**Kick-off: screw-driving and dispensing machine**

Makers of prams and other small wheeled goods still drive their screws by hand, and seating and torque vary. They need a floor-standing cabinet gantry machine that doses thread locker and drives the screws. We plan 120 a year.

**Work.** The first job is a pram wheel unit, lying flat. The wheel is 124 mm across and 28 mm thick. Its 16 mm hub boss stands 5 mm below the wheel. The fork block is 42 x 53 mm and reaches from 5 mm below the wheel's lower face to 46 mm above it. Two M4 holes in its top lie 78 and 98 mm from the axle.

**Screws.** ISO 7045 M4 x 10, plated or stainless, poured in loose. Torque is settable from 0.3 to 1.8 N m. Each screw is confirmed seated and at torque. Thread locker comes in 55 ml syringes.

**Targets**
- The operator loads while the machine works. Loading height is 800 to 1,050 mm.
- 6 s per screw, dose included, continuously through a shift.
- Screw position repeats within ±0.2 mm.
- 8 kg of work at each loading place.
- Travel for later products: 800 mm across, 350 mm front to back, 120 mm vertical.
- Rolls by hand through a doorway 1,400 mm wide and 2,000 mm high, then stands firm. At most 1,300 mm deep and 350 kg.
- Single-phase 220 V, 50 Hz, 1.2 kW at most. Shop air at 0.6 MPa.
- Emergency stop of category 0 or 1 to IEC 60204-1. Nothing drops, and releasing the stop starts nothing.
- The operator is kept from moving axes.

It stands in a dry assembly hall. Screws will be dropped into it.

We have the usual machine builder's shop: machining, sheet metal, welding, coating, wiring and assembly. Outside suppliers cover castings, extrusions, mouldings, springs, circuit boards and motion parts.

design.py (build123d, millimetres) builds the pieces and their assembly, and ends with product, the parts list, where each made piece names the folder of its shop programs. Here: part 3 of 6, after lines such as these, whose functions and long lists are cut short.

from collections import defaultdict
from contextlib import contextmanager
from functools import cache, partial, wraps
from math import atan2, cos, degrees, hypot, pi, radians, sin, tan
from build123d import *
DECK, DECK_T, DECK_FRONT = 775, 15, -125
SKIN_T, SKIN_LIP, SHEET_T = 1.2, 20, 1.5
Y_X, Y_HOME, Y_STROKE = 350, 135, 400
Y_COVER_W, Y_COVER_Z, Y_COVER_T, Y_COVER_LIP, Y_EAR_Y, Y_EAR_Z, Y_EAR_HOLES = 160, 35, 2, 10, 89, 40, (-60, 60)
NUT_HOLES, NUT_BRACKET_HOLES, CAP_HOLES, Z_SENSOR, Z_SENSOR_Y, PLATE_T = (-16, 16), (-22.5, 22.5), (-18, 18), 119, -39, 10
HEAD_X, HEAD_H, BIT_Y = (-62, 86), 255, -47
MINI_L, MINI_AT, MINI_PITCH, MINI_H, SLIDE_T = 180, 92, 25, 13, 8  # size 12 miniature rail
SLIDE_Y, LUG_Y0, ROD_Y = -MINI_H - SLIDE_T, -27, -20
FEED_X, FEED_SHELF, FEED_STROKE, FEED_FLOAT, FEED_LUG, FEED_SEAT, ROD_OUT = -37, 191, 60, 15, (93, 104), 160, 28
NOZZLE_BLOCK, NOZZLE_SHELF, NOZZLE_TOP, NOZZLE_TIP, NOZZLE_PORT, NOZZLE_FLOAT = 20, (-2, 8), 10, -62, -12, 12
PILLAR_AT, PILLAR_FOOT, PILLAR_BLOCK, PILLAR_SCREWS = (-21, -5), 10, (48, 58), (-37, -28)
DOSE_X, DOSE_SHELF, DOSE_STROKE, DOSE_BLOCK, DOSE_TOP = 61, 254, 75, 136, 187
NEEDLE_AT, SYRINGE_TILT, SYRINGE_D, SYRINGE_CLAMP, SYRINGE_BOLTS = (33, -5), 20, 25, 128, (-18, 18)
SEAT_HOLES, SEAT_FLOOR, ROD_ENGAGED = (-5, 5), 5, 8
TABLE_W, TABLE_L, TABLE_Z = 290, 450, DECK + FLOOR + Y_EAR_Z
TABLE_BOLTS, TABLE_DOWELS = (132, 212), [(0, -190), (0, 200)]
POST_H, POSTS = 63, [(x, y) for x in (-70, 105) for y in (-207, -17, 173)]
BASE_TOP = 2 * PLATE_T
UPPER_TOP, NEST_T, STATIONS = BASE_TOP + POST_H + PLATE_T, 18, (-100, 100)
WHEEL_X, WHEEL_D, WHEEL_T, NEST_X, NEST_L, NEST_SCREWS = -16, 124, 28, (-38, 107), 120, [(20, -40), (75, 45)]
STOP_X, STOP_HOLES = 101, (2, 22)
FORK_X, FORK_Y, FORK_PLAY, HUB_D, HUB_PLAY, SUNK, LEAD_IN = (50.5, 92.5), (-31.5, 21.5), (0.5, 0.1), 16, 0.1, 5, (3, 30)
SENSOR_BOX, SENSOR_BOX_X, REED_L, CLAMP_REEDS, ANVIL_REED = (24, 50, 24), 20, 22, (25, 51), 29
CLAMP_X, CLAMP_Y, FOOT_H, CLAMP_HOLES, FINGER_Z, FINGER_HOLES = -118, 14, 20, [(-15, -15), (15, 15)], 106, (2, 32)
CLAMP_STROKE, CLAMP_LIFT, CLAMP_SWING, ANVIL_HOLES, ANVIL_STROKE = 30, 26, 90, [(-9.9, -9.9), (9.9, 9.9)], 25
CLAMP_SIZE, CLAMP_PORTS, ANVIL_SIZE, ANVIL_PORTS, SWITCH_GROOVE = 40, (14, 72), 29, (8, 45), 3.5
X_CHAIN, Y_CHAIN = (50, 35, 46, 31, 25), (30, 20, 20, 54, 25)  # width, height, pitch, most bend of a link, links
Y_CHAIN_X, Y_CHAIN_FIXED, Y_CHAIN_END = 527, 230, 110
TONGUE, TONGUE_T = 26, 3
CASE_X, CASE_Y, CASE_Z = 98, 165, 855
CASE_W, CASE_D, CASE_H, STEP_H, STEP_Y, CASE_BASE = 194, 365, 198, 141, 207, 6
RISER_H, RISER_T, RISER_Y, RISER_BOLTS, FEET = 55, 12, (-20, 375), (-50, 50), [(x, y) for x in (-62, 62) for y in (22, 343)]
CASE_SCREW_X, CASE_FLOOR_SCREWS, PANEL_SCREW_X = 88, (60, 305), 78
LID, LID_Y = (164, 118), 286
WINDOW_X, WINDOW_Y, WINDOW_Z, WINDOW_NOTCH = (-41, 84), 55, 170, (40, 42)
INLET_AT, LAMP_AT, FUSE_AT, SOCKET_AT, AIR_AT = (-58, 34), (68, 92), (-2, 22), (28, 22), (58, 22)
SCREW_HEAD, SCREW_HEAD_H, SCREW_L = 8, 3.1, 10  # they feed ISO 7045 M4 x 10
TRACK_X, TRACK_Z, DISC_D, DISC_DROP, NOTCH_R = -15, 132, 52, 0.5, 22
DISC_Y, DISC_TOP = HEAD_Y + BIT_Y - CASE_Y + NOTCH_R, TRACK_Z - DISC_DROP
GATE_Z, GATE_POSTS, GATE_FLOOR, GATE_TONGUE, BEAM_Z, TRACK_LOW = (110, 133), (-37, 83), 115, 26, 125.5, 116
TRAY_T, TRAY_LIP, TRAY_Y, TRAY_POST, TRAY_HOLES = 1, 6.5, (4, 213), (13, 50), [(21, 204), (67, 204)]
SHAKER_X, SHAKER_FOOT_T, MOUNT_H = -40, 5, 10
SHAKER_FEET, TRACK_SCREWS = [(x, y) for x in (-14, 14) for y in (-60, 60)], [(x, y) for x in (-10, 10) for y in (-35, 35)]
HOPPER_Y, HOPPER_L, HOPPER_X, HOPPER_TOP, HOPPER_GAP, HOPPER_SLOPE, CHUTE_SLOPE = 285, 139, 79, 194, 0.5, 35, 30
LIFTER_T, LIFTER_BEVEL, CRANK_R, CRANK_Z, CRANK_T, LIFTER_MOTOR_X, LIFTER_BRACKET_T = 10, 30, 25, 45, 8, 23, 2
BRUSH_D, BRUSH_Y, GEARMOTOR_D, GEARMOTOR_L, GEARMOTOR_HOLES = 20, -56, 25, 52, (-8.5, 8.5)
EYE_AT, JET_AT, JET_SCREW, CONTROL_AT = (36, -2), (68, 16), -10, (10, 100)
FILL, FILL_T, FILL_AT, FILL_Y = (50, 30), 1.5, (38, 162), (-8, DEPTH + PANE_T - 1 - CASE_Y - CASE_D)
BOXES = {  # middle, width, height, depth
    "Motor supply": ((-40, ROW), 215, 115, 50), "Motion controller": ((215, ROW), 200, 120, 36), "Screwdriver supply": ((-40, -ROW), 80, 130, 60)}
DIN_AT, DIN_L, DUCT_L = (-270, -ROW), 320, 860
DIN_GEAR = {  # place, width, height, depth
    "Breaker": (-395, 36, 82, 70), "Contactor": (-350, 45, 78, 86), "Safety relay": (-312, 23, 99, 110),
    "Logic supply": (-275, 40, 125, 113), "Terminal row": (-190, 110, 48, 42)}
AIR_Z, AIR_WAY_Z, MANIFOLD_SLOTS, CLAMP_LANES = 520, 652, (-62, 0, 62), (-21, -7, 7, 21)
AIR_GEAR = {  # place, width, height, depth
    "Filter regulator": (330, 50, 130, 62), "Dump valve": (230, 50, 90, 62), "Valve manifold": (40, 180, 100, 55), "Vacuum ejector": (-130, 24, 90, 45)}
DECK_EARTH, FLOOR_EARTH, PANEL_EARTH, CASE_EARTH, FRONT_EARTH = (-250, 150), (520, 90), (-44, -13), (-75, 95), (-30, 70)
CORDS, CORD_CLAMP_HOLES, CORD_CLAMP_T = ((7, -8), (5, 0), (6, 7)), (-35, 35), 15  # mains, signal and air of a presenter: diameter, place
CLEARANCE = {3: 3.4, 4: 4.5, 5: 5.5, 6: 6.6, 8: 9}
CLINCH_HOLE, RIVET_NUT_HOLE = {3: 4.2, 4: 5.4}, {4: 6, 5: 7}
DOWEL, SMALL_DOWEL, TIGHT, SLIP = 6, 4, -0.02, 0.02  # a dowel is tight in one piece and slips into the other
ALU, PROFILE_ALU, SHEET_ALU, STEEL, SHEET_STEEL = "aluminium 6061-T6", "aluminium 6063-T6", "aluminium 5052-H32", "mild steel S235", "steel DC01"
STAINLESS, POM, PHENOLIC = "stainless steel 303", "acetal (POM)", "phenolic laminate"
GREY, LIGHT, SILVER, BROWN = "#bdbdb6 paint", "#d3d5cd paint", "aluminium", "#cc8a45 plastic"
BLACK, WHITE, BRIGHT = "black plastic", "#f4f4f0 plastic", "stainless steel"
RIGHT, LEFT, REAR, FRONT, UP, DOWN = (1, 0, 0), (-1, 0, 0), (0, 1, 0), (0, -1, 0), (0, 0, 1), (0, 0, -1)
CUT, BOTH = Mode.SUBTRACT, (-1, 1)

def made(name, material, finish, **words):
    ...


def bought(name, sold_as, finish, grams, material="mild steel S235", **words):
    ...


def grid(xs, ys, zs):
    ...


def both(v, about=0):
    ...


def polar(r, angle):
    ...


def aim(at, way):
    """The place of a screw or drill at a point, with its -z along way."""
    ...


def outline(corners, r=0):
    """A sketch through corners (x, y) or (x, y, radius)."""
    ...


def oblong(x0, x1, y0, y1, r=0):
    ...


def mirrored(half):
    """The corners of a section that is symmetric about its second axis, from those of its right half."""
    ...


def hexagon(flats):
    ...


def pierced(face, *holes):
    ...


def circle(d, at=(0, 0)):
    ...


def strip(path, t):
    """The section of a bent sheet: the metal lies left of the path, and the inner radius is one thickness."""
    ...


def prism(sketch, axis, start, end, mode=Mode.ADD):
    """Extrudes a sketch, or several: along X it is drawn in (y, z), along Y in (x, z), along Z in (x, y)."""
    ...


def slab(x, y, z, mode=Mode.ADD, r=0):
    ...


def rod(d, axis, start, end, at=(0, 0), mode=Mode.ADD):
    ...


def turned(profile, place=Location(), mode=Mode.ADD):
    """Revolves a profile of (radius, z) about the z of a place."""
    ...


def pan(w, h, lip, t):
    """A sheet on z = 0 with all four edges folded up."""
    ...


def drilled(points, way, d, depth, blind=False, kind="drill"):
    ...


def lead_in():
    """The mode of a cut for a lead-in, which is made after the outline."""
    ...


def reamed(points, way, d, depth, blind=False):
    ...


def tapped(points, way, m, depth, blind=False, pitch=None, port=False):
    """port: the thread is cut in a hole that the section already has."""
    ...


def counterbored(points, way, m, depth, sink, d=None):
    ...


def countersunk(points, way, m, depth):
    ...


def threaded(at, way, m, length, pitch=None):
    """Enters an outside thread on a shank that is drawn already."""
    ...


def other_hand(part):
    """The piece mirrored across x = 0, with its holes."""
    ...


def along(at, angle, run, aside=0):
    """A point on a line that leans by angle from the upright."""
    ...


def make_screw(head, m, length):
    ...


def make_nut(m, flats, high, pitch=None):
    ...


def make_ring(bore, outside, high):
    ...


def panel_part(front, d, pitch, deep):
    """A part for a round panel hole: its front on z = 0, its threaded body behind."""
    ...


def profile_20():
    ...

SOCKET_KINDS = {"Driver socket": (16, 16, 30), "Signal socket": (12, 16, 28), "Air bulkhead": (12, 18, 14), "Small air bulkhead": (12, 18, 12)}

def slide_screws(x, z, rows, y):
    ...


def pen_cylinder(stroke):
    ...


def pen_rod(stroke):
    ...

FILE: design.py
for _use, _stroke in (("Feed", FEED_STROKE), ("Dose", DOSE_STROKE)):
    _sold = f"pen air cylinder CDJ2B16-{_stroke}, bore 16, stroke {_stroke}, with reed switches"
    bought(f"{_use} cylinder", _sold, BRIGHT, 70 + _stroke // 3, "stainless steel 304")(partial(pen_cylinder, _stroke))
    bought(f"{_use} piston rod", _sold, "chrome", 22, "stainless steel 304")(partial(pen_rod, _stroke))
bought("Cylinder nut", "nose nut M10x1", BRIGHT, 3)(partial(make_nut, 10, 14, 4, 1))


FITTING_H, MOUTH = 9, 17


def elbow(knob, tee=False):
    with BuildPart() as p:
        turned([(0, -3.5), (2.5, -3.5), (2.5, 0), (4, 0), (4, 3), (4.8, 3), (4.8, 14), *([(2, 14), (2, 20), (4, 20), (4, 23), (0, 23)] if knob else [(0, 14)])])
        rod(9, "Y", -MOUTH * tee, MOUTH, (0, FITTING_H))
        rod(4.2, "Y", -MOUTH * tee, MOUTH, (0, FITTING_H), CUT)
        rod(2, "Z", -3.5, 10, mode=CUT)
        threaded((0, 0, 0), DOWN, 5, 3.5)
    return p.part


bought("Flow control", "one-way flow control M5, tube 4", "#2a2a2a plastic", 8, "PBT-GF30")(partial(elbow, True))
bought("Elbow fitting", "push-in elbow M5, tube 4", BLACK, 4, "PBT-GF30")(partial(elbow, False))
bought("Tee fitting", "push-in branch tee M5, tube 4", BLACK, 5, "PBT-GF30")(partial(elbow, False, True))
PUSH_ROD, PUSH_D = (FEED_LUG[0] - 10, FEED_LUG[1] + FEED_FLOAT, FEED_SEAT, FEED_SEAT + 13), 7.9


@made("Push rod", STAINLESS, BRIGHT)
def make_push_rod():
    with BuildPart() as p:
        end, stop, seat, top = PUSH_ROD
        turned([(0, end), (2.3, end), (3, end + 0.7), (3, end + 8), (2.3, end + 8), (2.3, end + 10), (PUSH_D / 2, end + 10), (PUSH_D / 2, stop), (5, stop), (5, seat), (7, seat), (7, top), (0, top)])
        threaded((0, 0, end), UP, 6, 8)
        tapped([(0, 0, top)], DOWN, 5, 11, blind=True)
    return p.part


FEED_SPRING = dict(wire=1.4, outer=13.6, active_coils=14, free_length=84, fitted_length=FEED_SEAT - FEED_LUG[1])  # 42 to 64 N on the bit
NOZZLE_SPRING = dict(wire=0.7, outer=8, active_coils=16, free_length=52, fitted_length=PILLAR_BLOCK[0] - PILLAR_FOOT)
make_feed_spring, make_nozzle_spring = (
    made(name, "spring steel", "zinc steel")(partial(make_ring, s["outer"] - 2 * s["wire"], s["outer"], s["fitted_length"]))
    for name, s in (("Feed spring", FEED_SPRING), ("Nozzle spring", NOZZLE_SPRING)))


@made("Nozzle holder", ALU, SILVER)
def make_nozzle_holder():
    with BuildPart() as p:
        low, high = NOZZLE_SHELF
        prism(outline([(-27, low), (24, low), (24, 20), (16, 36), (-16, 36), (-27, 20)]), "Y", SLIDE_Y, -MINI_H)
        slab(both(12), (BIT_Y - 11, SLIDE_Y), NOZZLE_SHELF)
        slab((-27, -15), (-MINI_H, -0.5), (low, PILLAR_FOOT))
        counterbored(slide_screws(0, NOZZLE_BLOCK, 7.5, SLIDE_Y), REAR, 3, SLIDE_T, 3.5)
        tapped([(0, BIT_Y, high)], DOWN, 12, high - low, pitch=1)
        tapped([(*PILLAR_AT, PILLAR_FOOT)], DOWN, 4, PILLAR_FOOT - low)
    return p.part


NOZZLE_D, NOZZLE_STEP, NOZZLE_THIN, NOZZLE_BORE, NOZZLE_GUIDE = 18, -31, 14, 6, -6
SCREW_SEAT, SEAT_LEAD = (SCREW_HEAD + 0.1, 2.5), 0.5


@made("Nozzle", "brass C360", "nickel")
def make_nozzle():
    with BuildPart() as p:  # the close bore at the top throttles the leak round the bit; the screw's head is sucked against the seat in the mouth
        low, top = NOZZLE_SHELF[0], NOZZLE_TOP
        turned([(0, NOZZLE_TIP), (NOZZLE_THIN / 2 - 1, NOZZLE_TIP), (NOZZLE_THIN / 2, NOZZLE_TIP + 1), (NOZZLE_THIN / 2, NOZZLE_STEP - 2), (NOZZLE_D / 2, NOZZLE_STEP), (NOZZLE_D / 2, low),
                (5.2, low), (5.2, low + 2), (6, low + 2), (6, top - 0.7), (5.3, top), (0, top)])
        threaded((0, 0, top), DOWN, 12, top - low - 2, 1)
        drilled([(0, 0, NOZZLE_TIP)], UP, NOZZLE_BORE, NOZZLE_GUIDE - NOZZLE_TIP - 2, blind=True)
        drilled([(0, 0, NOZZLE_TIP)], UP, *SCREW_SEAT, blind=True)
        turned([(0, 0), (SCREW_SEAT[0] / 2 + SEAT_LEAD, 0), (SCREW_SEAT[0] / 2, SEAT_LEAD), (0, SEAT_LEAD)], Pos(Z=NOZZLE_TIP), lead_in())
        drilled([(0, 0, top)], DOWN, 5.2, top - NOZZLE_GUIDE + 3)
        for s in BOTH:
            tapped([(s * NOZZLE_D / 2, 0, NOZZLE_PORT)], (-s, 0, 0), 5, NOZZLE_D / 2 - 2)
    return p.part


@made("Spring block", ALU, SILVER)
def make_spring_block():
    with BuildPart() as p:
        slab((-42, -16), (-9.5, 0), PILLAR_BLOCK)
        drilled([(*PILLAR_AT, PILLAR_BLOCK[1])], DOWN, 4.5, PILLAR_BLOCK[1] - PILLAR_BLOCK[0])
        tapped(grid(PILLAR_SCREWS, 0, sum(PILLAR_BLOCK) / 2), FRONT, 3, 9.5)
    return p.part


PILLAR = (PILLAR_FOOT - 8, PILLAR_FOOT, PILLAR_BLOCK[0] - NOZZLE_FLOAT, PILLAR_BLOCK[1] + 7)


@made("Guide pillar", STAINLESS, BRIGHT)
def make_guide_pillar():
    with BuildPart() as p:
        end, foot, stop, top = PILLAR
        turned([(0, end), (1.5, end), (2, end + 0.5), (2, foot - 2), (1.5, foot - 2), (1.5, foot), (3, foot), (3, stop), (2, stop), (2, top - 0.5), (1.5, top), (0, top)])
        threaded((0, 0, end), UP, 4, 6)
        threaded((0, 0, top), DOWN, 4, 9)
    return p.part


ON_SYRINGE = Pos(NEEDLE_AT[0], BIT_Y, NEEDLE_AT[1]) * Rot(Y=SYRINGE_TILT)


@made("Syringe slide", ALU, SILVER)
def make_syringe_slide():
    with BuildPart() as p:
        slant = partial(along, NEEDLE_AT, SYRINGE_TILT)
        prism(outline([(44, DOSE_TOP, 2), (44, 106, 4), (30, 66, 4), (30, 40, 2), (*slant(42, 12), 2), (*slant(70, 24), 4), (*slant(136, 24), 2), (85, 124, 4), (85, DOSE_TOP, 2)]), "Y", SLIDE_Y, -MINI_H)
        slab(both(9, DOSE_X), (LUG_Y0, SLIDE_Y), (DOSE_TOP - 14, DOSE_TOP))
        counterbored(slide_screws(DOSE_X, DOSE_BLOCK, 10, SLIDE_Y), REAR, 3, SLIDE_T, 3.5)
        tapped([(x, SLIDE_Y, z) for x, z in (slant(SYRINGE_CLAMP, b) for b in SEAT_HOLES)], REAR, 4, SLIDE_T)
        tapped([(DOSE_X, ROD_Y, DOSE_TOP)], DOWN, 5, 9, blind=True)
    return p.part


@bought("Floating joint", "floating joint M5 for a bore 16 cylinder", "#1f2026 paint", 24)
def make_floating_joint():
    with BuildPart() as p:
        top = DOSE_SHELF - ROD_OUT + ROD_ENGAGED - DOSE_TOP
        turned([(0, -7), (2.5, -7), (2.5, 0), (4.5, 0), (4.5, 13), (10, 13, 1), (10, 31, 1), (6, 31), (6, top), (0, top)])
        threaded((0, 0, 0), DOWN, 5, 7)
        tapped([(0, 0, top)], DOWN, 5, 9, blind=True)
    return p.part


SYRINGE = "dispensing syringe 55 ml with piston, air cap and needle"


@bought("Syringe barrel", SYRINGE, "#6b1220 plastic", 45, "PP")
def make_syringe_barrel():
    with BuildPart() as p:
        turned([(0, 32), (7, 32), (SYRINGE_D / 2, 38), (SYRINGE_D / 2, SYRINGE_CLAMP + 8), (0, SYRINGE_CLAMP + 8)])
    return p.part


@bought("Syringe top", SYRINGE, "#e6dcdc plastic", 6, "PP")
def make_syringe_top():
    with BuildPart() as p:
        turned([(11, SYRINGE_CLAMP + 8), (SYRINGE_D / 2, SYRINGE_CLAMP + 8), (SYRINGE_D / 2, 188), (11, 188)])
    return p.part


@bought("Syringe air cap", SYRINGE, "#1f6b3d plastic", 14, "acetal (POM)")
def make_syringe_air_cap():
    with BuildPart() as p:
        prism(outline(mirrored([(26, 188, 2), (26, 199, 4), (8, 202)])), "Y", -14, 14)
        turned([(0, 202), (5, 202), (3, 207), (4.5, 210), (4.5, 215), (0, 215)])
        rod(4.2, "Z", 188, 215, mode=CUT)
    return p.part


@bought("Syringe needle", SYRINGE, "#e8e0dc plastic", 2, "PP")
def make_syringe_needle():
    with BuildPart() as p:
        turned([(0.3, 0), (0.7, 0), (0.7, 14), (2, 14), (3.5, 25), (6.5, 25), (6.5, 32), (0.3, 32)])
    return p.part


# ======================================================================== Tables and fixtures
Y_CHAIN_SCREWS = both(15, Y_CHAIN_END + TONGUE - Y_HOME)


def table_bolts(z):
    return grid(both(TABLE_BOLTS[0]), both(TABLE_BOLTS[1]), z)


def station_points(x, y, pattern, z):
    return [(x + a, y + s + b, z) for s in STATIONS for a, b in pattern]


@made("Table plate", ALU, SILVER)
def make_table_plate():
    with BuildPart() as p:
        slab(both(TABLE_W / 2), both(TABLE_L / 2), (0, PLATE_T), r=2)
        prism([oblong(*both(62), *y, 10) for y in ((-170, -90), (90, 170))], "Z", 0, PLATE_T, CUT)
        countersunk(grid(both(Y_EAR_Y), Y_EAR_HOLES, PLATE_T), DOWN, 5, PLATE_T)
        tapped(table_bolts(PLATE_T), DOWN, 6, PLATE_T)
        tapped(grid(both(TABLE_W / 2 - 10), Y_CHAIN_SCREWS, 0), UP, 4, PLATE_T)
        reamed([(x, y, PLATE_T) for x, y in TABLE_DOWELS], DOWN, DOWEL + TIGHT, PLATE_T)
    return p.part


@made("Y chain bracket", SHEET_STEEL, "black paint")
def make_y_chain_bracket():
    with BuildPart() as p:
        reach = Y_CHAIN_X - Y_X
        slab((TABLE_W / 2 - 18, reach + Y_CHAIN[0] / 2), both(22), (-3, 0), r=3)
        drilled(grid(TABLE_W / 2 - 10, both(15), 0), DOWN, 4.5, 3)
        drilled(grid(both(Y_CHAIN[0] / 4, reach), 0, 0), DOWN, CLINCH_HOLE[4], 3)
    return p.part


@made("Fixture base", PHENOLIC, BROWN)
def make_fixture_base():
    with BuildPart() as p:
        slab(both(TABLE_W / 2), both(TABLE_L / 2), (0, PLATE_T), r=2)
        countersunk(table_bolts(PLATE_T), DOWN, 6, PLATE_T)
        hole, (x, y) = TABLE_DOWELS  # one dowel locates the fixture, the other lines it up in a slot
        prism(oblong(*both(3.05, x), *both(6, y), 2.5), "Z", 0, PLATE_T, CUT)
        reamed([(*hole, PLATE_T)], DOWN, 6.03, PLATE_T)
        countersunk([(x, y, 0) for x, y in POSTS] + station_points(CLAMP_X, CLAMP_Y, CLAMP_HOLES, 0), UP, 5, PLATE_T)
        countersunk(station_points(WHEEL_X, 0, ANVIL_HOLES, 0), UP, 4, PLATE_T)
        tapped([(SENSOR_BOX_X, y, PLATE_T) for _, y, _ in box_screws(*SENSOR_BOX[:2], 0)], DOWN, 4, PLATE_T)
    return p.part


def small_post(length):
    with BuildPart() as p:
        prism(profile_20(), "Z", 0, length)
        tapped([(0, 0, 0)], UP, 5, 13, port=True)
        tapped([(0, 0, length)], DOWN, 5, 13, port=True)
    return p.part


make_fixture_post = made("Fixture post", PROFILE_ALU, SILVER)(partial(small_post, POST_H))


@made("Fixture top", PHENOLIC, BROWN)
def make_fixture_top():
    with BuildPart() as p:
        slab((POSTS[0][0] - 10, POSTS[-1][0] + 10), (POSTS[0][1] - 10, POSTS[-1][1] + 10), (0, PLATE_T), r=2)
        countersunk([(x, y, PLATE_T) for x, y in POSTS], DOWN, 5, PLATE_T)
        drilled(station_points(0, 0, NEST_SCREWS, PLATE_T), DOWN, 5.5, PLATE_T)
        drilled(grid(WHEEL_X, STATIONS, PLATE_T), DOWN, 10, PLATE_T)
    return p.part


def nest_seats():
    """The hub's hole places the work, and the pocket's sides keep its fork from swivelling."""
    x, y = [(low - play, high + play) for (low, high), play in zip((FORK_X, FORK_Y), FORK_PLAY)]
    return oblong(*x, *y, 8), circle(HUB_D + HUB_PLAY, (WHEEL_X, 0))


@made("Nest", POM, "#f3ecd0 plastic")
def make_nest():
    with BuildPart() as p:
        slab(NEST_X, both(NEST_L / 2), (0, NEST_T), r=2)
        prism(nest_seats()[0], "Z", NEST_T - SUNK, NEST_T, CUT)
        drilled([(WHEEL_X, 0, NEST_T)], DOWN, HUB_D + HUB_PLAY, NEST_T, kind="bore")
        for seat in nest_seats():
            extrude(Pos(Z=NEST_T - LEAD_IN[0]) * seat, amount=LEAD_IN[0], dir=UP, taper=-LEAD_IN[1], mode=lead_in())
        tapped([(x, y, 0) for x, y in NEST_SCREWS], UP, 5, 12, blind=True)
        tapped(grid(STOP_X, STOP_HOLES, NEST_T), DOWN, 4, NEST_T)
    return p.part


@made("Nest stop", POM, WHITE)
def make_nest_stop():
    with BuildPart() as p:
        slab(both(6, STOP_X), (-6, 30), (0, 30), r=2)
        counterbored(grid(STOP_X, STOP_HOLES, 30), DOWN, 4, 30, 5)
    return p.part


@made("Clamp foot", POM, WHITE)
def make_clamp_foot():
    with BuildPart() as p:
        slab(both(25), both(25), (0, 12), r=2)
        slab(both(21), both(21), (12, FOOT_H), r=5)
        drilled([(x, y, FOOT_H) for x, y in CLAMP_HOLES], DOWN, 5.5, FOOT_H)
    return p.part


def compact_body(size, high):
    """An extruded cylinder body with switch grooves in its sides."""
    slab(both(size / 2), both(size / 2), (0, high), r=3)
    prism([circle(SWITCH_GROOVE, at) for s in both(size / 2 - 0.8) for k in both(size / 5) for at in ((s, k), (k, s))], "Z", 0, high, CUT)


@bought("Reed switch", "reed switch 24 V for a cylinder's groove, with clamp screw", BLACK, 2, "PBT-GF30")
def make_reed_switch():
    with BuildPart() as p:  # it slides along the groove, and its own screw jams it there; the screw is left off
        rod(SWITCH_GROOVE, "Z", *both(REED_L / 2))
    return p.part


def reeds(k):
    """The reed switches of a station, in grooves that face the table's middle: clamp shut, clamp open, anvil up."""
    y = STATIONS[k > 0]
    clamp = [(CLAMP_X + x, y + CLAMP_Y - k * (CLAMP_SIZE / 2 - 0.8), BASE_TOP + FOOT_H + z + REED_L / 2) for x, z in zip(both(CLAMP_SIZE / 5), CLAMP_REEDS)]
    return [*clamp, (WHEEL_X + ANVIL_SIZE / 5, y - k * (ANVIL_SIZE / 2 - 0.8), BASE_TOP + ANVIL_REED + REED_L / 2)]


SWING = f"swing clamp air cylinder, bore 25, stroke {CLAMP_STROKE}, 90 degrees, with arm"
CLAMP_H = 88


@bought("Clamp cylinder", SWING, SILVER, 270, ALU)
def make_clamp_cylinder():
    with BuildPart() as p:
        compact_body(CLAMP_SIZE, CLAMP_H - 8)
        slab(both(CLAMP_SIZE / 2), both(CLAMP_SIZE / 2), (CLAMP_H - 8, CLAMP_H), r=5)
        tapped(grid(CLAMP_SIZE / 2, 0, CLAMP_PORTS), LEFT, 5, 4.5)
        rod(14.06, "Z", 60, CLAMP_H, mode=CUT)
        rod(25, "Z", 32 + CLAMP_LIFT - CLAMP_STROKE, 32 + CLAMP_LIFT + 8, mode=CUT)  # over an empty nest the stroke ends before the finger meets the upper fitting
        tapped([(x, y, 0) for x, y in CLAMP_HOLES], UP, 5, 12, blind=True)
        prism([circle(5, (-x, y)) for x, y in CLAMP_HOLES], "Z", CLAMP_H - 16, CLAMP_H, CUT)
    return p.part


bought("Clamp cover screw", SWING, "blackened steel", 4)(partial(make_screw, "Cap", 5, 16))


@bought("Clamp piston rod", SWING, "chrome", 110)
def make_clamp_piston_rod():
    with BuildPart() as p:
        rod(24.9, "Z", 32, 40)
        rod(14, "Z", 40, FINGER_Z + 2)
    return p.part


@bought("Clamp arm", SWING, "blackened steel", 90)
def make_clamp_arm():
    with BuildPart() as p:
        slab((-12, 44), both(8), (FINGER_Z + 2, FINGER_Z + 20), r=3)
        prism(outline([(-17, FINGER_Z + 20), (52, FINGER_Z + 20), (52, FINGER_Z + 26), (46, FINGER_Z + 28), (-12, FINGER_Z + 29), (-17, FINGER_Z + 26)]), "Y", -21, 8)
        tapped(grid(FINGER_HOLES, -8, FINGER_Z + 10), REAR, 4, 10, blind=True)
    return p.part


FORK_TOP, FORK_H = 39, 46


@made("Clamp finger", POM, WHITE)
def make_clamp_finger():
    with BuildPart() as p:  # its tip bears on the fork
        tip = UPPER_TOP + NEST_T + FORK_TOP - BASE_TOP - FOOT_H - FINGER_Z
        prism(outline([(-17, 2), (22, 2, 3.5), (22, -24, 1), (34, -24, 1), (34, 2, 3.5), (60, 2, 10), (100, tip + 3, 4), (108, tip, 1), (120, tip, 2), (120, 20, 6), (-17, 20)]), "Y", -20, -8)
        drilled(grid(FINGER_HOLES, -20, 10), REAR, 4.5, 12)
    return p.part


ANVIL = f"compact air cylinder SDAS16, bore 16, stroke {ANVIL_STROKE}"
ANVIL_TIP = UPPER_TOP + NEST_T - SUNK - BASE_TOP


@bought("Anvil cylinder", ANVIL, SILVER, 75, ALU)
def make_anvil_cylinder():
    with BuildPart() as p:
        compact_body(ANVIL_SIZE, 28.5 + ANVIL_STROKE)
        rod(6.06, "Z", 30, 28.5 + ANVIL_STROKE, mode=CUT)
        rod(16, "Z", 14, 20 + ANVIL_STROKE, mode=CUT)
        tapped(grid(-ANVIL_SIZE / 2, 0, ANVIL_PORTS), RIGHT, 5, 4.5)
        tapped([(x, y, 0) for x, y in ANVIL_HOLES], UP, 4, 11, blind=True)
    return p.part


@bought("Anvil piston rod", ANVIL, "chrome", 18)
def make_anvil_piston_rod():
    with BuildPart() as p:
        rod(15.9, "Z", 14 + ANVIL_STROKE, 20 + ANVIL_STROKE)
        rod(6, "Z", 20 + ANVIL_STROKE, ANVIL_TIP)
    return p.part


WORK, WORK_HOLES = "pram wheel unit 125 (the workpiece)", [(62, -6), (82, -6)]


@bought("Work wheel", WORK, "#151515 plastic", 110, "PP", prop=True)
def make_work_wheel():
    with BuildPart() as p:
        r = WHEEL_D / 2
        tread = [c for z in (9, 14, 19) for c in ((r, z - 0.8), (r - 1.2, z), (r, z + 0.8))]
        turned([(0, -SUNK), (HUB_D / 2, -SUNK), (HUB_D / 2, 0), (13, 0), (13, 10), (r - 14, 10), (r - 13, 0), (r, 0, 7), *tread, (r, WHEEL_T, 7), (r - 13, WHEEL_T), (r - 14, 16), (13, 16), (13, WHEEL_T + 1), (0, WHEEL_T + 1)])
        prism([circle(22, polar(31, 60 * k + 30)) for k in range(6)], "Z", 9, 17, CUT)
    return p.part

@bought("Work fork", WORK, "#1d1d1d plastic", 80, "PA6-GF30", prop=True)
def make_work_fork():
    with BuildPart() as p:
        (x0, x1), (y0, y1) = [x - WHEEL_X for x in FORK_X], FORK_Y
        slab((x0, x1), (y0, y1), (-SUNK, FORK_H), r=10)
        fillet(p.edges().group_by(Axis.Z)[-1], 4)
        prism(outline([(-12, WHEEL_T + 1), (x0 + 12, WHEEL_T + 1), (x0 + 12, 45), (32, 45), (27, FORK_TOP), (-12, FORK_TOP, 4)]), "Y", -13, 13)
        rod(28, "Y", -46, y0 + 6, (90, 17))
        drilled([(x - WHEEL_X, y, FORK_H) for x, y in WORK_HOLES], DOWN, 3.3, 14, blind=True)
    return p.part


@bought("Work stem", WORK, "chrome", 25, prop=True)
def make_work_stem():
    with BuildPart() as p:
        turned([(0, 0), (7.5, 0), (7.5, 4), (5.5, 4), (5.5, 36), (4, 37), (4, 39), (5.5, 40), (5.5, 46, 3), (0, 46)], aim((90, -46, 17), REAR))
    return p.part


# ======================================================================== Presenters
SIDE_X, FLANGE = CASE_W / 2, 20
STEP_SCREW, UPPER_SCREW, PANEL_SCREW, REAR_SCREWS = 16, CASE_H - 17, CASE_BASE / 2, (25, 175)


def side_fixings():
    """The holes in the flanges of a presenter's right side, on their outer faces, by the way inward."""
    t, x = SHEET_T, CASE_SCREW_X
    return {REAR: [(x, STEP_Y + t, UPPER_SCREW)], FRONT: grid(x, CASE_D - t, REAR_SCREWS), UP: grid(x, CASE_FLOOR_SCREWS, CASE_BASE), DOWN: [(x, STEP_SCREW, STEP_H - t)]}


def presenter_side():
    t, e = SHEET_T, 3 * SHEET_T
    with BuildPart() as p:
        y0, y1, ys, z0, zs, z1, inner = t, CASE_D - t, STEP_Y + t, CASE_BASE, STEP_H - t, CASE_H - t, SIDE_X - FLANGE
        r = 2 * t
        prism(outline([(y0 + r, z0 + r), (y1 - r, z0 + r), (y1 - r, z1 - r), (ys + r, z1 - r), (ys + r, zs - r), (y0 + r, zs - r)]), "X", SIDE_X - t, SIDE_X)
        short = SIDE_X - 16
        prism(strip([(short, y0), (SIDE_X, y0), (SIDE_X, y0 + 10)], t), "Z", z0 + e, zs - e)
        prism(strip([(SIDE_X, y1 - 10), (SIDE_X, y1), (short, y1)], t), "Z", z0 + e, z1 - e)
        prism(strip([(short, z0), (SIDE_X, z0), (SIDE_X, z0 + 10)], t), "Y", y0 + e, y1 - e)
        prism(strip([(SIDE_X, zs - 10), (SIDE_X, zs), (short, zs)], t), "Y", y0 + e, WINDOW_Y - 15)
        prism(strip([(short, ys), (SIDE_X, ys), (SIDE_X, ys + 10)], t), "Z", WINDOW_Z, z1 - e)
        prism(strip([(SIDE_X, z1 - 10), (SIDE_X, z1), (inner, z1)], t), "Y", ys + e, y1 - e)
        for way, points in side_fixings().items():
            drilled(points, way, CLINCH_HOLE[3], t)
    return p.part


make_presenter_right_side = made("Presenter right side", SHEET_STEEL, LIGHT)(presenter_side)
make_presenter_left_side = made("Presenter left side", SHEET_STEEL, LIGHT)(lambda: other_hand(presenter_side()))


def filling_way(near, far, aside=0, over=0):
    """The width and the height that the filling tube takes up between two distances behind the hood, with play."""
    rise, half = tan(radians(HOPPER_SLOPE)), FILL[1] / 2 / cos(radians(HOPPER_SLOPE)) + over
    return both(FILL[0] / 2 + aside, FILL_AT[0]), (FILL_AT[1] + near * rise - half, FILL_AT[1] + far * rise + half)


@made("Filling tube", STEEL, "#c9cbc5 paint")
def make_filling_tube():
    with BuildPart() as p:  # screws poured in at the rear pane slide down it into the hopper
        (w, h), t = FILL, FILL_T
        wall = pierced(oblong(*both(w / 2), *both(h / 2), 2 * t), oblong(*both(w / 2 - t), *both(h / 2 - t), t))
        extrude(Rot(X=HOPPER_SLOPE) * (Plane.XZ * wall), amount=500, both=True)
        slab(both(w), FILL_Y, both(400), Mode.INTERSECT)
    return p.part


@made("Presenter hood", SHEET_STEEL, "#c9cbc5 paint")
def make_presenter_hood():
    with BuildPart() as p:
        prism(strip([(CASE_D, 0), (CASE_D, CASE_H), (STEP_Y, CASE_H), (STEP_Y, STEP_H), (-SHEET_T, STEP_H), (-SHEET_T, STEP_H - 8)], SHEET_T), "X", *both(SIDE_X))
        prism(outline([(WINDOW_X[0], 100), (WINDOW_X[1], 100), (WINDOW_X[1], WINDOW_Z, 5), (WINDOW_X[0], WINDOW_Z, 5)]), "Y", WINDOW_Y, STEP_Y + 5, CUT)
        slab((WINDOW_NOTCH[0], WINDOW_X[1]), (WINDOW_NOTCH[1], WINDOW_Y), (STEP_H - SHEET_T, STEP_H), CUT)
        slab(both(LID[0] / 2 + 0.5), both(LID[1] / 2 + 0.5, LID_Y), (CASE_H - SHEET_T, CASE_H), CUT, r=3)
        x, z = filling_way(-SHEET_T, 0, over=0.2)
        prism(oblong(*x, *z), "Y", CASE_D - SHEET_T, CASE_D, CUT)
        drilled(grid(both(CASE_SCREW_X), STEP_SCREW, STEP_H), DOWN, 3.6, SHEET_T)
        drilled(grid(both(CASE_SCREW_X), STEP_Y, UPPER_SCREW), REAR, 3.6, SHEET_T)
        drilled(grid(both(CASE_SCREW_X), CASE_D, REAR_SCREWS), FRONT, 3.6, SHEET_T)
    return p.part


@made("Presenter lid", SHEET_STEEL, "#c9cbc5 paint")
def make_presenter_lid():
    with BuildPart() as p:
        slab(both(LID[0] / 2), both(LID[1] / 2), (0, SHEET_T), r=3)
        drilled([(0, 0, 0)], UP, 24, SHEET_T)
    return p.part


@made("Presenter front", SHEET_STEEL, LIGHT)
def make_presenter_front():
    with BuildPart() as p:
        slab(both(SIDE_X), (-1, STEP_H - 2 * SHEET_T), (-SHEET_T, 0), r=1)
        slab(both(22, INLET_AT[0]), both(14, INLET_AT[1]), (-SHEET_T, 0), CUT, r=1)
        drilled(grid(INLET_AT[0], both(20, INLET_AT[1]), 0), DOWN, CLINCH_HOLE[3], SHEET_T)
        drilled(grid(both(PANEL_SCREW_X), PANEL_SCREW, 0), DOWN, 3.6, SHEET_T)
        drilled([(*LAMP_AT, 0)], DOWN, 16.2, SHEET_T)
        reamed([(*FRONT_EARTH, 0)], DOWN, 5, SHEET_T)  # a flush earth stud, painted over
        drilled([(*at, 0) for at in (FUSE_AT, SOCKET_AT, AIR_AT)], DOWN, 12.2, SHEET_T)
    return p.part


def box_screws(w, h, z):
    """The two fixing holes of a boxed unit, in the lugs at its ends."""
    return grid(both(w / 2 + 6), 0, z) if w > h else grid(0, both(h / 2 + 6), z)


CONTROL = (110, 70, 32)
# Across the hopper, from the left: the chute's wall, the track, the weir, the lifter, and the floor's lip
TRACK_SIDES, CHUTE_X, BRUSH_Z = (TRACK_X - 6.5, TRACK_X + 4.5), TRACK_X - SCREW_HEAD / 2 - 0.6, TRACK_Z + SCREW_HEAD_H + 0.4 + BRUSH_D / 2
WEIR_X = TRACK_SIDES[1] + HOPPER_GAP
LIFTER_X = WEIR_X + SHEET_T + HOPPER_GAP
LIP_X, LIFTER_TOP = LIFTER_X + LIFTER_T + HOPPER_GAP, TRACK_Z + 0.5 - CRANK_R  # at half stroke, as it stands
HOPPER_SCREWS, LIFTER_SCREWS = [(LIP_X + 11, y) for y in both(58)], [(LIFTER_MOTOR_X + 13, y) for y in both(12)]


def gate_posts(z):
    return [*grid([TRACK_X + x for x in GATE_POSTS], DISC_Y, z), (*TRAY_POST, z)]


def hopper_screws(z):
    return [(x, HOPPER_Y + y, z) for x, y in HOPPER_SCREWS + LIFTER_SCREWS]


@made("Presenter base", SHEET_ALU, LIGHT)
def make_presenter_base():
    with BuildPart() as p:
        slab(both(SIDE_X), (SHEET_T, CASE_D - SHEET_T), (0, CASE_BASE), r=1)
        countersunk(grid(both(CASE_SCREW_X), CASE_FLOOR_SCREWS, 0) + hopper_screws(0), UP, 3, CASE_BASE)
        countersunk(gate_posts(0), UP, 5, CASE_BASE)
        tapped([(x, y, 0) for x, y in (*FEET, CASE_EARTH)], UP, 5, CASE_BASE)
        tapped([(CONTROL_AT[0] + x, CONTROL_AT[1] + y, 0) for x, y, _ in box_screws(*CONTROL[:2], 0)] + [(SHAKER_X + x, HOPPER_Y + y, 0) for x, y in SHAKER_FEET], UP, 4, CASE_BASE)
        tapped(grid(both(PANEL_SCREW_X), SHEET_T, PANEL_SCREW), REAR, 3, 8, blind=True)
    return p.part


FOOT_LIFT = CASE_Z - DECK - RISER_H - PLATE_T
make_presenter_foot = made("Presenter foot", ALU, SILVER)(partial(make_ring, CLEARANCE[5], 18, FOOT_LIFT))
make_gate_post = made("Gate post", PROFILE_ALU, SILVER)(partial(small_post, GATE_Z[0] - TRAY_T - CASE_BASE))


@made("Riser top", PHENOLIC, BROWN)
def make_riser_top():
    with BuildPart() as p:
        slab(both(SIDE_X - 1), (RISER_Y[0] - 12, RISER_Y[1] + 12), (0, PLATE_T), r=5)
        drilled(grid(RISER_BOLTS, RISER_Y, PLATE_T), DOWN, 5.5, PLATE_T)
        drilled([(x, y, PLATE_T) for x, y in FEET], DOWN, 5.5, PLATE_T)
    return p.part


@made("Riser board", PHENOLIC, "#96703f plastic")
def make_riser_board():
    with BuildPart() as p:
        prism(oblong(*both(CASE_X + SIDE_X - 4), 0, RISER_H), "Y", *both(RISER_T / 2))
        drilled(grid([x + b for x in both(CASE_X) for b in RISER_BOLTS], 0, RISER_H), DOWN, 6, RISER_H)
    return p.part


DISC_MOTOR_HOLES = 15.5  # NEMA 17


@made("Spill tray", SHEET_STEEL, "#24402f paint")
def make_spill_tray():
    with BuildPart() as p:  # it shuts the mains room off from the window, and catches dropped screws
        with Locations((0, sum(TRAY_Y) / 2)):
            add(tray_pan())
        slab(both(21.5, TRACK_X), both(21.5, DISC_Y), (0, TRAY_T), CUT, r=4)
        drilled(gate_posts(0), UP, 5.5, TRAY_T)
        drilled([(*at, 0) for at in TRAY_HOLES], UP, 9, TRAY_T)
    return p.part


def tray_pan():
    with BuildPart(mode=Mode.PRIVATE) as p:
        pan(CASE_W - 2 * SHEET_T - 1, TRAY_Y[1] - TRAY_Y[0], TRAY_LIP, TRAY_T)
    return p.part


@made("Gate plate", ALU, "#24402f paint")
def make_gate_plate():
    with BuildPart() as p:  # the origin lies on the disc's axis
        low, top = GATE_Z
        left, right = GATE_POSTS[0] - 10, GATE_POSTS[1] + 10
        prism(outline([(left, -14), (-GATE_TONGUE, -14, 4.5), (-GATE_TONGUE, -30), (GATE_TONGUE, -30), (GATE_TONGUE, -14, 4.5), (right, -14), (right, 30), (left, 30)], 3), "Z", *GATE_Z)
        r = DISC_D / 2 + 0.3
        rod(2 * r, "Z", GATE_FLOOR, top, mode=CUT)
        slab(both(7), (0, 30), (GATE_FLOOR, top), CUT)
        counterbored([(0, 0, low)], UP, 5, GATE_FLOOR - low, 2.5, d=22.25)  # for the motor's pilot
        countersunk(grid(both(DISC_MOTOR_HOLES), both(DISC_MOTOR_HOLES), GATE_FLOOR), DOWN, 3, GATE_FLOOR - low)
        counterbored(grid(GATE_POSTS, 0, top), DOWN, 5, top - low, 14)
        tapped([(EYE_AT[0], EYE_AT[1] + 8, top), (JET_AT[0], JET_AT[1] + JET_SCREW, top)], DOWN, 4, 10, blind=True)
        for s in BOTH:  # the light beam crosses the shank of the screw at the pick point
            tapped([(s * GATE_TONGUE, -NOTCH_R, BEAM_Z)], (-s, 0, 0), 4, 16)
    return p.part


DISC_SCREW, DISC_HUB, DISC_T, DISC_BEVEL, NOTCH = 122, (GATE_FLOOR + 1, 16), 3, 0.5, 4.4


@made("Index disc", STAINLESS, BRIGHT)
def make_index_disc():
    with BuildPart() as p:  # four notches for M4 screws; the gate's wall keeps their heads within 0.3 of the pick point
        r, w = DISC_D / 2, NOTCH / 2  # it stands on a thrust washer, so that its top lies below the track's
        turned([(2.5, DISC_HUB[0]), (DISC_HUB[1] / 2, DISC_HUB[0]), (DISC_HUB[1] / 2, DISC_TOP - DISC_T), (r, DISC_TOP - DISC_T), (r, DISC_TOP), (2.5, DISC_TOP)])
        turned([(r - DISC_BEVEL, DISC_TOP), (r, DISC_TOP - DISC_BEVEL), (r, DISC_TOP)], mode=lead_in())
        side = [(NOTCH_R - w, w, w), (r - 1.5, w), (r + 1.5, w + 1.5)]
        notch = outline([*side, *[(x, -y, *radius) for x, y, *radius in side[::-1]]])
        prism([Rot(Z=90 * k) * notch for k in range(4)], "Z", DISC_TOP - DISC_T, DISC_TOP, CUT)
        tapped([(0, -DISC_HUB[1] / 2, DISC_SCREW)], REAR, 4, DISC_HUB[1] / 2 - 1.8)
    return p.part


DISC_MOTOR = "stepper motor NEMA 17, 0.3 N m, 24 V 1 A, with index encoder"


@bought("Disc motor", DISC_MOTOR, "#222222 paint", 200)
def make_disc_motor():
    with BuildPart() as p:
        slab(both(21), both(21), (-38, 0), r=5)
        rod(22, "Z", 0, 2)
        rod(5.04, "Z", -20, 2, mode=CUT)
        rod(22, "Z", -30, -8, mode=CUT)
        tapped(grid(both(DISC_MOTOR_HOLES), both(DISC_MOTOR_HOLES), 0), DOWN, 3, 5, blind=True)
    return p.part


@bought("Disc motor rotor", DISC_MOTOR, BRIGHT, 60)
def make_disc_motor_rotor():
    with BuildPart() as p:
        rod(5, "Z", -9, 20)
        rod(21.6, "Z", -29.9, -8.1)
        slab(both(3), (-3, -2), (6, 20), CUT)
    return p.part


@bought("Rubber mount", "rubber buffer 15 x 10 with M4 stud and M4 thread, 55 Shore A", "black rubber", 6, "rubber NR")
def make_rubber_mount():
    with BuildPart() as p:
        turned([(0, -CASE_BASE), (2, -CASE_BASE), (2, 0), (7.5, 0), (7.5, MOUNT_H), (0, MOUNT_H)])
        threaded((0, 0, 0), DOWN, 4, CASE_BASE)
        tapped([(0, 0, MOUNT_H)], DOWN, 4, 5.5, blind=True)
    return p.part


SHAKER_H, TRACK_FOOT_T = TRACK_LOW - CASE_BASE - MOUNT_H, 6


@bought("Shaker", "linear vibratory feeder, 24 V 12 W", "#24402f paint", 1500)
def make_shaker():
    with BuildPart() as p:
        slab(both(24), both(68), (0, SHAKER_FOOT_T))
        slab(both(24), both(48), (SHAKER_FOOT_T, 42))
        slab(both(18), both(26), (42, 76))
        for y in both(41):
            prism(outline([(y - 6, 42), (y - 4, 42), (y + 6, 86), (y + 4, 86)]), "X", -20, 20)
        slab(both(20), both(50), (86, SHAKER_H))
        drilled([(x, y, 0) for x, y in SHAKER_FEET], UP, 4.5, SHAKER_FOOT_T)
        tapped([(x, y, SHAKER_H) for x, y in TRACK_SCREWS], DOWN, 4, 8, blind=True)
    return p.part


TRACK_Y = (DISC_Y + DISC_D / 2 + 0.6 - HOPPER_Y, HOPPER_L / 2 - 1)


@made("Screw track", "aluminium 7075-T6", SILVER)
def make_screw_track():
    with BuildPart() as p:  # screws hang in the groove by their heads; those that lie on it topple off its narrow right shoulder
        slab(TRACK_SIDES, TRACK_Y, (TRACK_LOW, TRACK_Z))
        foot = [(TRACK_SIDES[0] + 1, 51), (TRACK_SIDES[0], 51), (TRACK_SIDES[0], 45, 5), (SHAKER_X - 17, 45, 2)]
        prism(outline([*foot, *[(x, -y, *r) for x, y, *r in foot[::-1]]]), "Z", TRACK_LOW, TRACK_LOW + TRACK_FOOT_T)
        prism(oblong(*both(NOTCH / 2, TRACK_X), TRACK_Y[0] - NOTCH, TRACK_Y[1] - 3, NOTCH / 2), "Z", TRACK_Z - SCREW_L - 1, TRACK_Z, CUT)
        drilled([(SHAKER_X + x, y, TRACK_LOW + TRACK_FOOT_T) for x, y in TRACK_SCREWS], DOWN, 4.5, TRACK_FOOT_T)
    return p.part


# The hopper is welded up and stands on the base, clear of the track. It lies under the whole of the lid.
HOPPER = dict(material=SHEET_STEEL, finish="#2c3a31 paint")


def hopper_end(filled):
    with BuildPart() as p:  # only a screw that hangs in the track passes its gate
        over, gate = TRACK_Z + HOPPER_GAP, BRUSH_Z - BRUSH_D / 2 + 0.1
        prism(outline([(WEIR_X, CASE_BASE), (HOPPER_X, CASE_BASE), (HOPPER_X, HOPPER_TOP), (-HOPPER_X, HOPPER_TOP), (-HOPPER_X, over), (CHUTE_X, over), (CHUTE_X, gate), (WEIR_X, gate)]), "Y", *both(SHEET_T / 2))
        if filled:  # the filling tube ends 1 behind this opening
            x, z = filling_way(HOPPER_Y + HOPPER_L / 2 - CASE_D, FILL_Y[0])
            prism(oblong(*x, *z), "Y", *both(SHEET_T / 2), CUT)
    return p.part


make_hopper_end = made("Hopper end", **HOPPER)(partial(hopper_end, False))
make_hopper_rear_end = made("Hopper rear end", **HOPPER)(partial(hopper_end, True))


@made("Hopper floor", **HOPPER)
def make_hopper_floor():
    with BuildPart() as p:  # it slopes down to the lifter, which its lip guides
        wall, edge = HOPPER_X - SHEET_T, LIFTER_TOP - CRANK_R + LIFTER_T * tan(radians(LIFTER_BEVEL)) + 1
        path = [(wall, HOPPER_TOP), (wall, edge + (wall - LIP_X) * tan(radians(HOPPER_SLOPE))), (LIP_X, edge), (LIP_X, CASE_BASE), (LIFTER_MOTOR_X - 3, CASE_BASE)]
        prism(strip(path, SHEET_T), "Y", *both(HOPPER_L / 2))
        rod(2 * CRANK_R + 10, "X", LIP_X, LIP_X + SHEET_T, (0, CRANK_Z), CUT)
        drilled([(*at, CASE_BASE) for at in HOPPER_SCREWS], UP, CLINCH_HOLE[3], SHEET_T)
        drilled(grid(wall, [BRUSH_Y + y for y in GEARMOTOR_HOLES], BRUSH_Z), RIGHT, 3.6, SHEET_T)  # for a driver to the brush motor's screws, too small for an M4 shank
    return p.part


@made("Hopper weir", **HOPPER)
def make_hopper_weir():
    with BuildPart() as p:  # it keeps the heap off the track
        prism(oblong(*both(HOPPER_L / 2), CASE_BASE, TRACK_Z), "X", WEIR_X, WEIR_X + SHEET_T)
    return p.part


@made("Hopper chute", **HOPPER)
def make_hopper_chute():
    with BuildPart() as p:  # it leads what is poured on the left over the track and into the bin
        edge = 1.5 - HOPPER_X
        knee = HOPPER_TOP - (CHUTE_X - edge) * tan(radians(CHUTE_SLOPE))
        prism(strip([(CHUTE_X, TRACK_Z + HOPPER_GAP), (CHUTE_X, knee), (edge, HOPPER_TOP)], SHEET_T), "Y", *both(HOPPER_L / 2))
        drilled([(CHUTE_X, BRUSH_Y, BRUSH_Z)], LEFT, 7.3, SHEET_T)
        drilled(grid(CHUTE_X, [BRUSH_Y + y for y in GEARMOTOR_HOLES], BRUSH_Z), LEFT, 3.4, SHEET_T)
    return p.part


def lifter_slot():
    return oblong(*both(CRANK_R + DOWEL / 2 + 1), *both(DOWEL / 2 + 0.1, CRANK_Z), DOWEL / 2 + 0.1)


@made("Lifter", POM, WHITE)
def make_lifter():
    with BuildPart() as p:  # its bevel takes a row of screws from the foot of the heap, and tips it over the weir onto the track
        left, right, low = LIFTER_X, LIFTER_X + LIFTER_T, CASE_BASE + CRANK_R + 3
        prism(outline([(left, low), (right, low), (right, LIFTER_TOP + LIFTER_T * tan(radians(LIFTER_BEVEL))), (left, LIFTER_TOP)]), "Y", *both(HOPPER_L / 2 - HOPPER_GAP))
        prism(lifter_slot(), "X", left, right, CUT)
    return p.part


@made("Lifter crank", ALU, SILVER)
def make_lifter_crank():
    with BuildPart() as p:
        slab((-9, CRANK_R + 7), both(7), (0, CRANK_T), r=4)
        reamed([(0, 0, CRANK_T)], DOWN, 4 + SLIP, CRANK_T)
        reamed([(CRANK_R, 0, CRANK_T)], DOWN, DOWEL + TIGHT, CRANK_T)
        tapped([(-9, 0, CRANK_T / 2)], RIGHT, 4, 9)
    return p.part


@made("Lifter bracket", SHEET_STEEL, "#2c3a31 paint")
def make_lifter_bracket():
    with BuildPart() as p:
        x, t = LIFTER_MOTOR_X - LIFTER_BRACKET_T, LIFTER_BRACKET_T
        prism(strip([(x, CRANK_Z + 15), (x, CASE_BASE), (x + 24, CASE_BASE)], t), "Y", -20, 20)
        drilled([(x, 0, CRANK_Z)], RIGHT, 7.3, t)
        drilled(grid(x, GEARMOTOR_HOLES, CRANK_Z), RIGHT, 3.4, t)
        drilled([(*at, CASE_BASE) for at in LIFTER_SCREWS], UP, CLINCH_HOLE[3], t)
    return p.part


def make_gearmotor():
    with BuildPart() as p:
        turned([(0, -GEARMOTOR_L), (12.2, -GEARMOTOR_L), (12.2, -21), (GEARMOTOR_D / 2, -21), (GEARMOTOR_D / 2, 0), (3.5, 0), (3.5, 2.5), (2.02, 2.5), (2.02, -9), (5, -9), (5, -12), (0, -12)])
        tapped(grid(GEARMOTOR_HOLES, 0, 0), DOWN, 3, 5.5, blind=True)
    return p.part


def make_gearmotor_shaft():
    with BuildPart() as p:
        turned([(0, -11.9), (4.9, -11.9), (4.9, -9.1), (2, -9.1), (2, 11.5), (0, 11.5)])
        slab((-3, -1.5), both(3), (3.5, 11.5), CUT)
    return p.part


for _use, _rating in (("Lifter", "30 rpm, 0.4 N m, 0.8 at most"), ("Brush", "300 rpm, 0.05 N m, 0.1 at most")):
    _sold = f"gear motor GA25-370, 24 V 3 W, {_rating}"
    bought(f"{_use} motor", _sold, "zinc steel", 90)(make_gearmotor)
    bought(f"{_use} motor shaft", _sold, BRIGHT, 5)(make_gearmotor_shaft)


@bought("Sweep brush", f"nylon wheel brush {BRUSH_D} x 8, with a push-on hub for a 4 mm D shaft", "#4a4a44 plastic", 2, "PA6")
def make_sweep_brush():
    with BuildPart() as p:  # it clears the heads of hanging screws by 0.4, and throws back all that lie higher
        rod(BRUSH_D, "Z", 3.5, 11.5)
        prism([Rot(Z=30 * k) * oblong(6, BRUSH_D, -0.5, 0.5) for k in range(12)], "Z", 3.5, 11.5, CUT)
        rod(3.96, "Z", 3.5, 11.5, mode=CUT)
        slab((-3, -1.5), both(2), (3.5, 11.5))
    return p.part


FIBRES = "through-beam fibre pair M4, red light"


@bought("Fibre head", FIBRES, BRIGHT, 2, "brass C360")
def make_fibre_head():
    with BuildPart() as p:
        turned([(0, -9), (2, -9), (2, 0), (1.5, 0), (1.5, 8), (0, 8)])
        prism(hexagon(7), "Z", 0, 2.4)
        threaded((0, 0, 0), DOWN, 4, 9)
    return p.part


EYE, ON_LENS = "fibre amplifier of the screw sensor, 24 V, with red lamp", aim((-21, -8, 16), REAR)


@bought("Screw sensor", EYE, "#2c2c2c plastic", 14, "ABS")
def make_screw_sensor():
    with BuildPart() as p:  # its lamp is lit while a screw at the pick point breaks the fibres' beam
        slab(both(6), (-8, 14), (0, 3))
        slab(both(6), (-8, 2), (3, 22))
        slab((-28, -6), (-8, 2), (10, 22))
        turned([(0, -5), (4, -5), (4, -2), (3, -2), (3, 0), (0, 0)], ON_LENS, CUT)
        drilled([(0, 8, 3)], DOWN, 4.5, 3)
    return p.part


@bought("Screw sensor lens", EYE, "#ff2a24 plastic", 1, "PC")
def make_screw_sensor_lens():
    with BuildPart() as p:
        turned([(0, -5), (4, -5), (4, -2), (3, -2), (3, 0), (5, 0), (5, 4, 3), (0, 4)], ON_LENS)
    return p.part


@bought("Air jet", "air jet nozzle on a foot, tube 4", BRIGHT, 22, "brass C360")
def make_air_jet():
    with BuildPart() as p:
        slab((-7, 24), (JET_SCREW - 5, 6), (0, 3))
        slab((8, 22), both(5), (3, 8))
        turned([(0, 0), (2, 0), (2, 20), (4.5, 20), (4.5, 36), (3, 36), (3, 52), (1.5, 66), (0, 66)], Pos(14, 0, 5) * Rot(Y=-62))
        drilled([(0, JET_SCREW, 3)], DOWN, 4.5, 3)
    return p.part


INLET = "mains inlet IEC C14 with lit switch, 250 V 6 A"


@bought("Presenter inlet", INLET, BLACK, 30, "PA6")
def make_presenter_inlet():
    with BuildPart() as p:
        prism(outline([(25, -15), (25, 15), (0, 26), (-25, 15), (-25, -15), (0, -26)], 3), "Z", 0, 3)
        slab(both(21.7), both(13.7), (-24, 0), r=1)
        slab((-21, 1), both(9), (3, 26), r=3)  # its plug
        drilled(grid(0, both(20), 3), DOWN, 3.4, 3)
    return p.part


@bought("Presenter switch", INLET, "#e8321e plastic", 2, "PC")
def make_presenter_switch():
    with BuildPart() as p:
        prism(outline([(-8, 3), (8, 3), (8, 4), (-8, 8)]), "X", 7, 18)
    return p.part


bought("Presenter lamp", "lit push button 16 mm, yellow, 24 V", "#f2dc1d plastic", 8, "PC")(partial(panel_part, [(9, 0), (9, 4), (7.5, 4), (7.5, 7, 2), (0, 7)], 16, 1.5, 22))
bought("Fuse holder", "panel fuse holder with fuse 5 x 20, 2 A", BLACK, 7, "PA6")(partial(panel_part, [(8.5, 0), (8.5, 4), (7, 4), (7, 11, 1), (0, 11)], 12, 1, 28))


def make_socket(name):
    m, behind, out = SOCKET_KINDS[name]
    r = m / 2
    front = [(8, 0), (8, 5), (5.5, 5), (5.5, out)] if "bulkhead" in name else [(r + 1.5, 0), (r + 1.5, 9), (r, 9), (r, out - 6), (r - 2, out)]
    return panel_part([*front, (0, out)], m, 1 if m < 16 else 1.5, behind)


bought("Signal socket", "keyed circular connector GX12, 4 pins, with plug", "chrome", 16, "zinc")(partial(make_socket, "Signal socket"))
bought("Driver socket", "keyed circular connector M16, 8 pins 5 A, with plug", "chrome", 26, "zinc")(partial(make_socket, "Driver socket"))
bought("Air bulkhead", "bulkhead push-in fitting M12, tube 6", "chrome", 14, "brass C360")(partial(make_socket, "Air bulkhead"))
bought("Small air bulkhead", "bulkhead push-in fitting M12, tube 4", "chrome", 13, "brass C360")(partial(make_socket, "Small air bulkhead"))


@bought("Cord tie", "cable tie 3.6 wide", "#55585a plastic", 1, "PA6")
def make_cord_tie():
    with BuildPart() as p:
        loop = lambda out: oblong(CORDS[0][1] - CORDS[0][0] / 2 - out, CORDS[-1][1] + CORDS[-1][0] / 2 + out, *both(CORDS[0][0] / 2 + out), 3 + out)
        prism(pierced(loop(1), loop(0)), "Z", -1.8, 1.8)
        slab(both(2), (CORDS[0][0] / 2 + 0.5, 8), both(2.5))
    return p.part


# ======================================================================== Electrical and pneumatic gear
def make_box(w, h, deep, ribs=0):
    with BuildPart() as p:
        slab(both(w / 2), both(h / 2), (0, deep), r=1.5)
        slab(*((both(w / 2 + 12), both(10)) if w > h else (both(10), both(h / 2 + 12))), (0, 2))
        if ribs:
            prism([oblong(*both(w / ribs / 6, (k + 0.5 - ribs / 2) * w / ribs), *both(h / 2 - 16)) for k in range(ribs)], "Z", deep - 6, deep, CUT)
        drilled(box_screws(w, h, 2), DOWN, 4.5, 2)
    return p.part


def make_din_gear(w, h, deep):
    with BuildPart() as p:  # its foot clips round a top-hat rail EN 60715
        prism(outline(mirrored([(21, 3), (21, 8), (h / 2, 8), (h / 2, 0.65 * deep), (min(22, h / 2 - 8), 0.65 * deep), (min(22, h / 2 - 8), deep)])), "X", *both(w / 2))
        prism(outline(mirrored([(17.6, 3), (17, 6.5), (17.5, 6.5), (17.5, 7.5)])), "X", *both(w / 2), CUT)
    return p.part


DRIVE = (34, 118, 76)
bought("Stepper drive", "closed-loop stepper drive 24 to 50 V, 7 A, with quick-stop input, alarm and brake outputs", "#1c1c1c paint", 280)(partial(make_box, *DRIVE, 3))
bought("Presenter controller", "presenter controller with 220 V to 24 V 45 W supply, and outputs for a stepper, a vibrator and two gear motors", "#1f5a3a plastic", 220, "ABS V0")(partial(make_box, *CONTROL, 8))
for _name, _sold, _finish, _grams, _ribs in (
        ("Motor supply", "power supply 220 V to 48 V, 600 W, with regeneration clamp and terminal cover", "zinc steel", 1100, 14),
        ("Motion controller", "four-axis motion controller, 24 V 10 W, 24 inputs, 16 outputs", "#2b2f36 paint", 650, 0),
        ("Screwdriver supply", "screwdriver controller, 220 V to 30 V 100 W", BLACK, 600, 6)):
    bought(_name, _sold, _finish, _grams)(partial(make_box, *BOXES[_name][1:], _ribs))
bought("Dump valve", "soft-start and dump valve 3/2, 24 V 2 W, with silencer", SILVER, 320)(partial(make_box, *AIR_GEAR["Dump valve"][1:]))
bought("Vacuum ejector", "vacuum ejector with vacuum switch, 24 V", "#dddddd plastic", 120)(partial(make_box, *AIR_GEAR["Vacuum ejector"][1:]))
bought("Sensor box", "junction box for six sensors, with keyed sockets", BLACK, 45, "PA6")(partial(make_box, *SENSOR_BOX))
CLAMP_PORT_Y = 30


@bought("Valve manifold", "manifold of six 5/2 solenoid valves 24 V 2.5 W, with pilot check valves for the head's slides and a precision regulator for the syringe", SILVER, 1350)
def make_valve_manifold():
    with BuildPart() as p:
        _, w, h, deep = AIR_GEAR["Valve manifold"]
        slab(both(w / 2), both(h / 2), (0, deep), r=1.5)
        slab(both(w / 2 + 12), both(10), (0, 2))
        prism([oblong(*both(1, w / 7 * (k - 2.5)), -h / 2, 10) for k in range(6)], "Z", deep - 25, deep, CUT)
        turned([(0, 0), (10, 0), (10, 16, 2), (0, 16)], Pos(w / 7 * -3, -20, deep))
        tapped([(-MANIFOLD_SLOTS[0] - x, CLAMP_PORT_Y, deep) for x in CLAMP_LANES], DOWN, 5, 4.5, blind=True)
        drilled(box_screws(w, h, 2), DOWN, 4.5, 2)
    return p.part


@bought("Filter regulator", "air filter-regulator with shut-off valve, drain cock, pressure switch and two outlets, 0.5 MPa", SILVER, 450)
def make_filter_regulator():
    with BuildPart() as p:
        _, w, h, deep = AIR_GEAR["Filter regulator"]
        slab(both(10), both(h / 2 + 12), (0, 2))
        slab(both(w / 2), (-10, 30), (0, deep), r=3)
        turned([(0, -h / 2), (4, -h / 2), (4, 8 - h / 2), (19, 12 - h / 2, 8), (19, -10), (15, -10), (15, h / 2, 3), (0, h / 2)], aim((0, 0, deep / 2), FRONT))
        drilled(box_screws(w, h, 2), DOWN, 4.5, 2)
    return p.part


for _name, _sold, _finish, _grams in (
        ("Breaker", "two-pole circuit breaker 230 V C10, IP20", WHITE, 220), ("Contactor", "contactor 12 A with mirror contact, coil 24 V with diode, IP20", "#44484c plastic", 350),
        ("Safety relay", "two-channel safety relay 24 V with monitored reset, instant and 0.3 s delayed contacts", "#e9c21f plastic", 180),
        ("Logic supply", "power supply 220 V to 24 V, 120 W, for DIN rail, IP20", "zinc steel", 600),
        ("Terminal row", "row of 18 terminals 2.5 mm2 with earth terminals, IP20", "#8e9296 plastic", 170)):
    bought(_name, _sold, _finish, _grams, "PA6 V0")(partial(make_din_gear, *DIN_GEAR[_name][1:]))
DIN_HOLES, DUCT_HOLES, DUCT_PITCH = (-150, 150), (-400, 0, 400), 20


@bought("DIN rail", "top-hat rail EN 60715 35 x 7.5", "zinc steel", 105)
def make_din_rail():
    with BuildPart() as p:
        prism(outline(mirrored([(13.5, 0), (13.5, 6.5), (17.5, 6.5), (17.5, 7.5), (12.5, 7.5), (12.5, 1)])), "X", *both(DIN_L / 2))
        drilled(grid(DIN_HOLES, 0, 0), UP, 4.5, 1)
    return p.part


@bought("Wiring duct", "slotted wiring duct 40 x 40", "#8e9296 plastic", 230, "PVC")
def make_wiring_duct():
    with BuildPart() as p:
        prism(outline(mirrored([(20, 0), (20, 40), (18.5, 40), (18.5, 2)])), "X", *both(DUCT_L / 2))
        prism([oblong(*both(5, DUCT_PITCH * k), 10, 40) for k in range(-21, 22)], "Y", -20, 20, CUT)
        drilled(grid(DUCT_HOLES, 0, 0), UP, 5.8, 2)
    return p.part
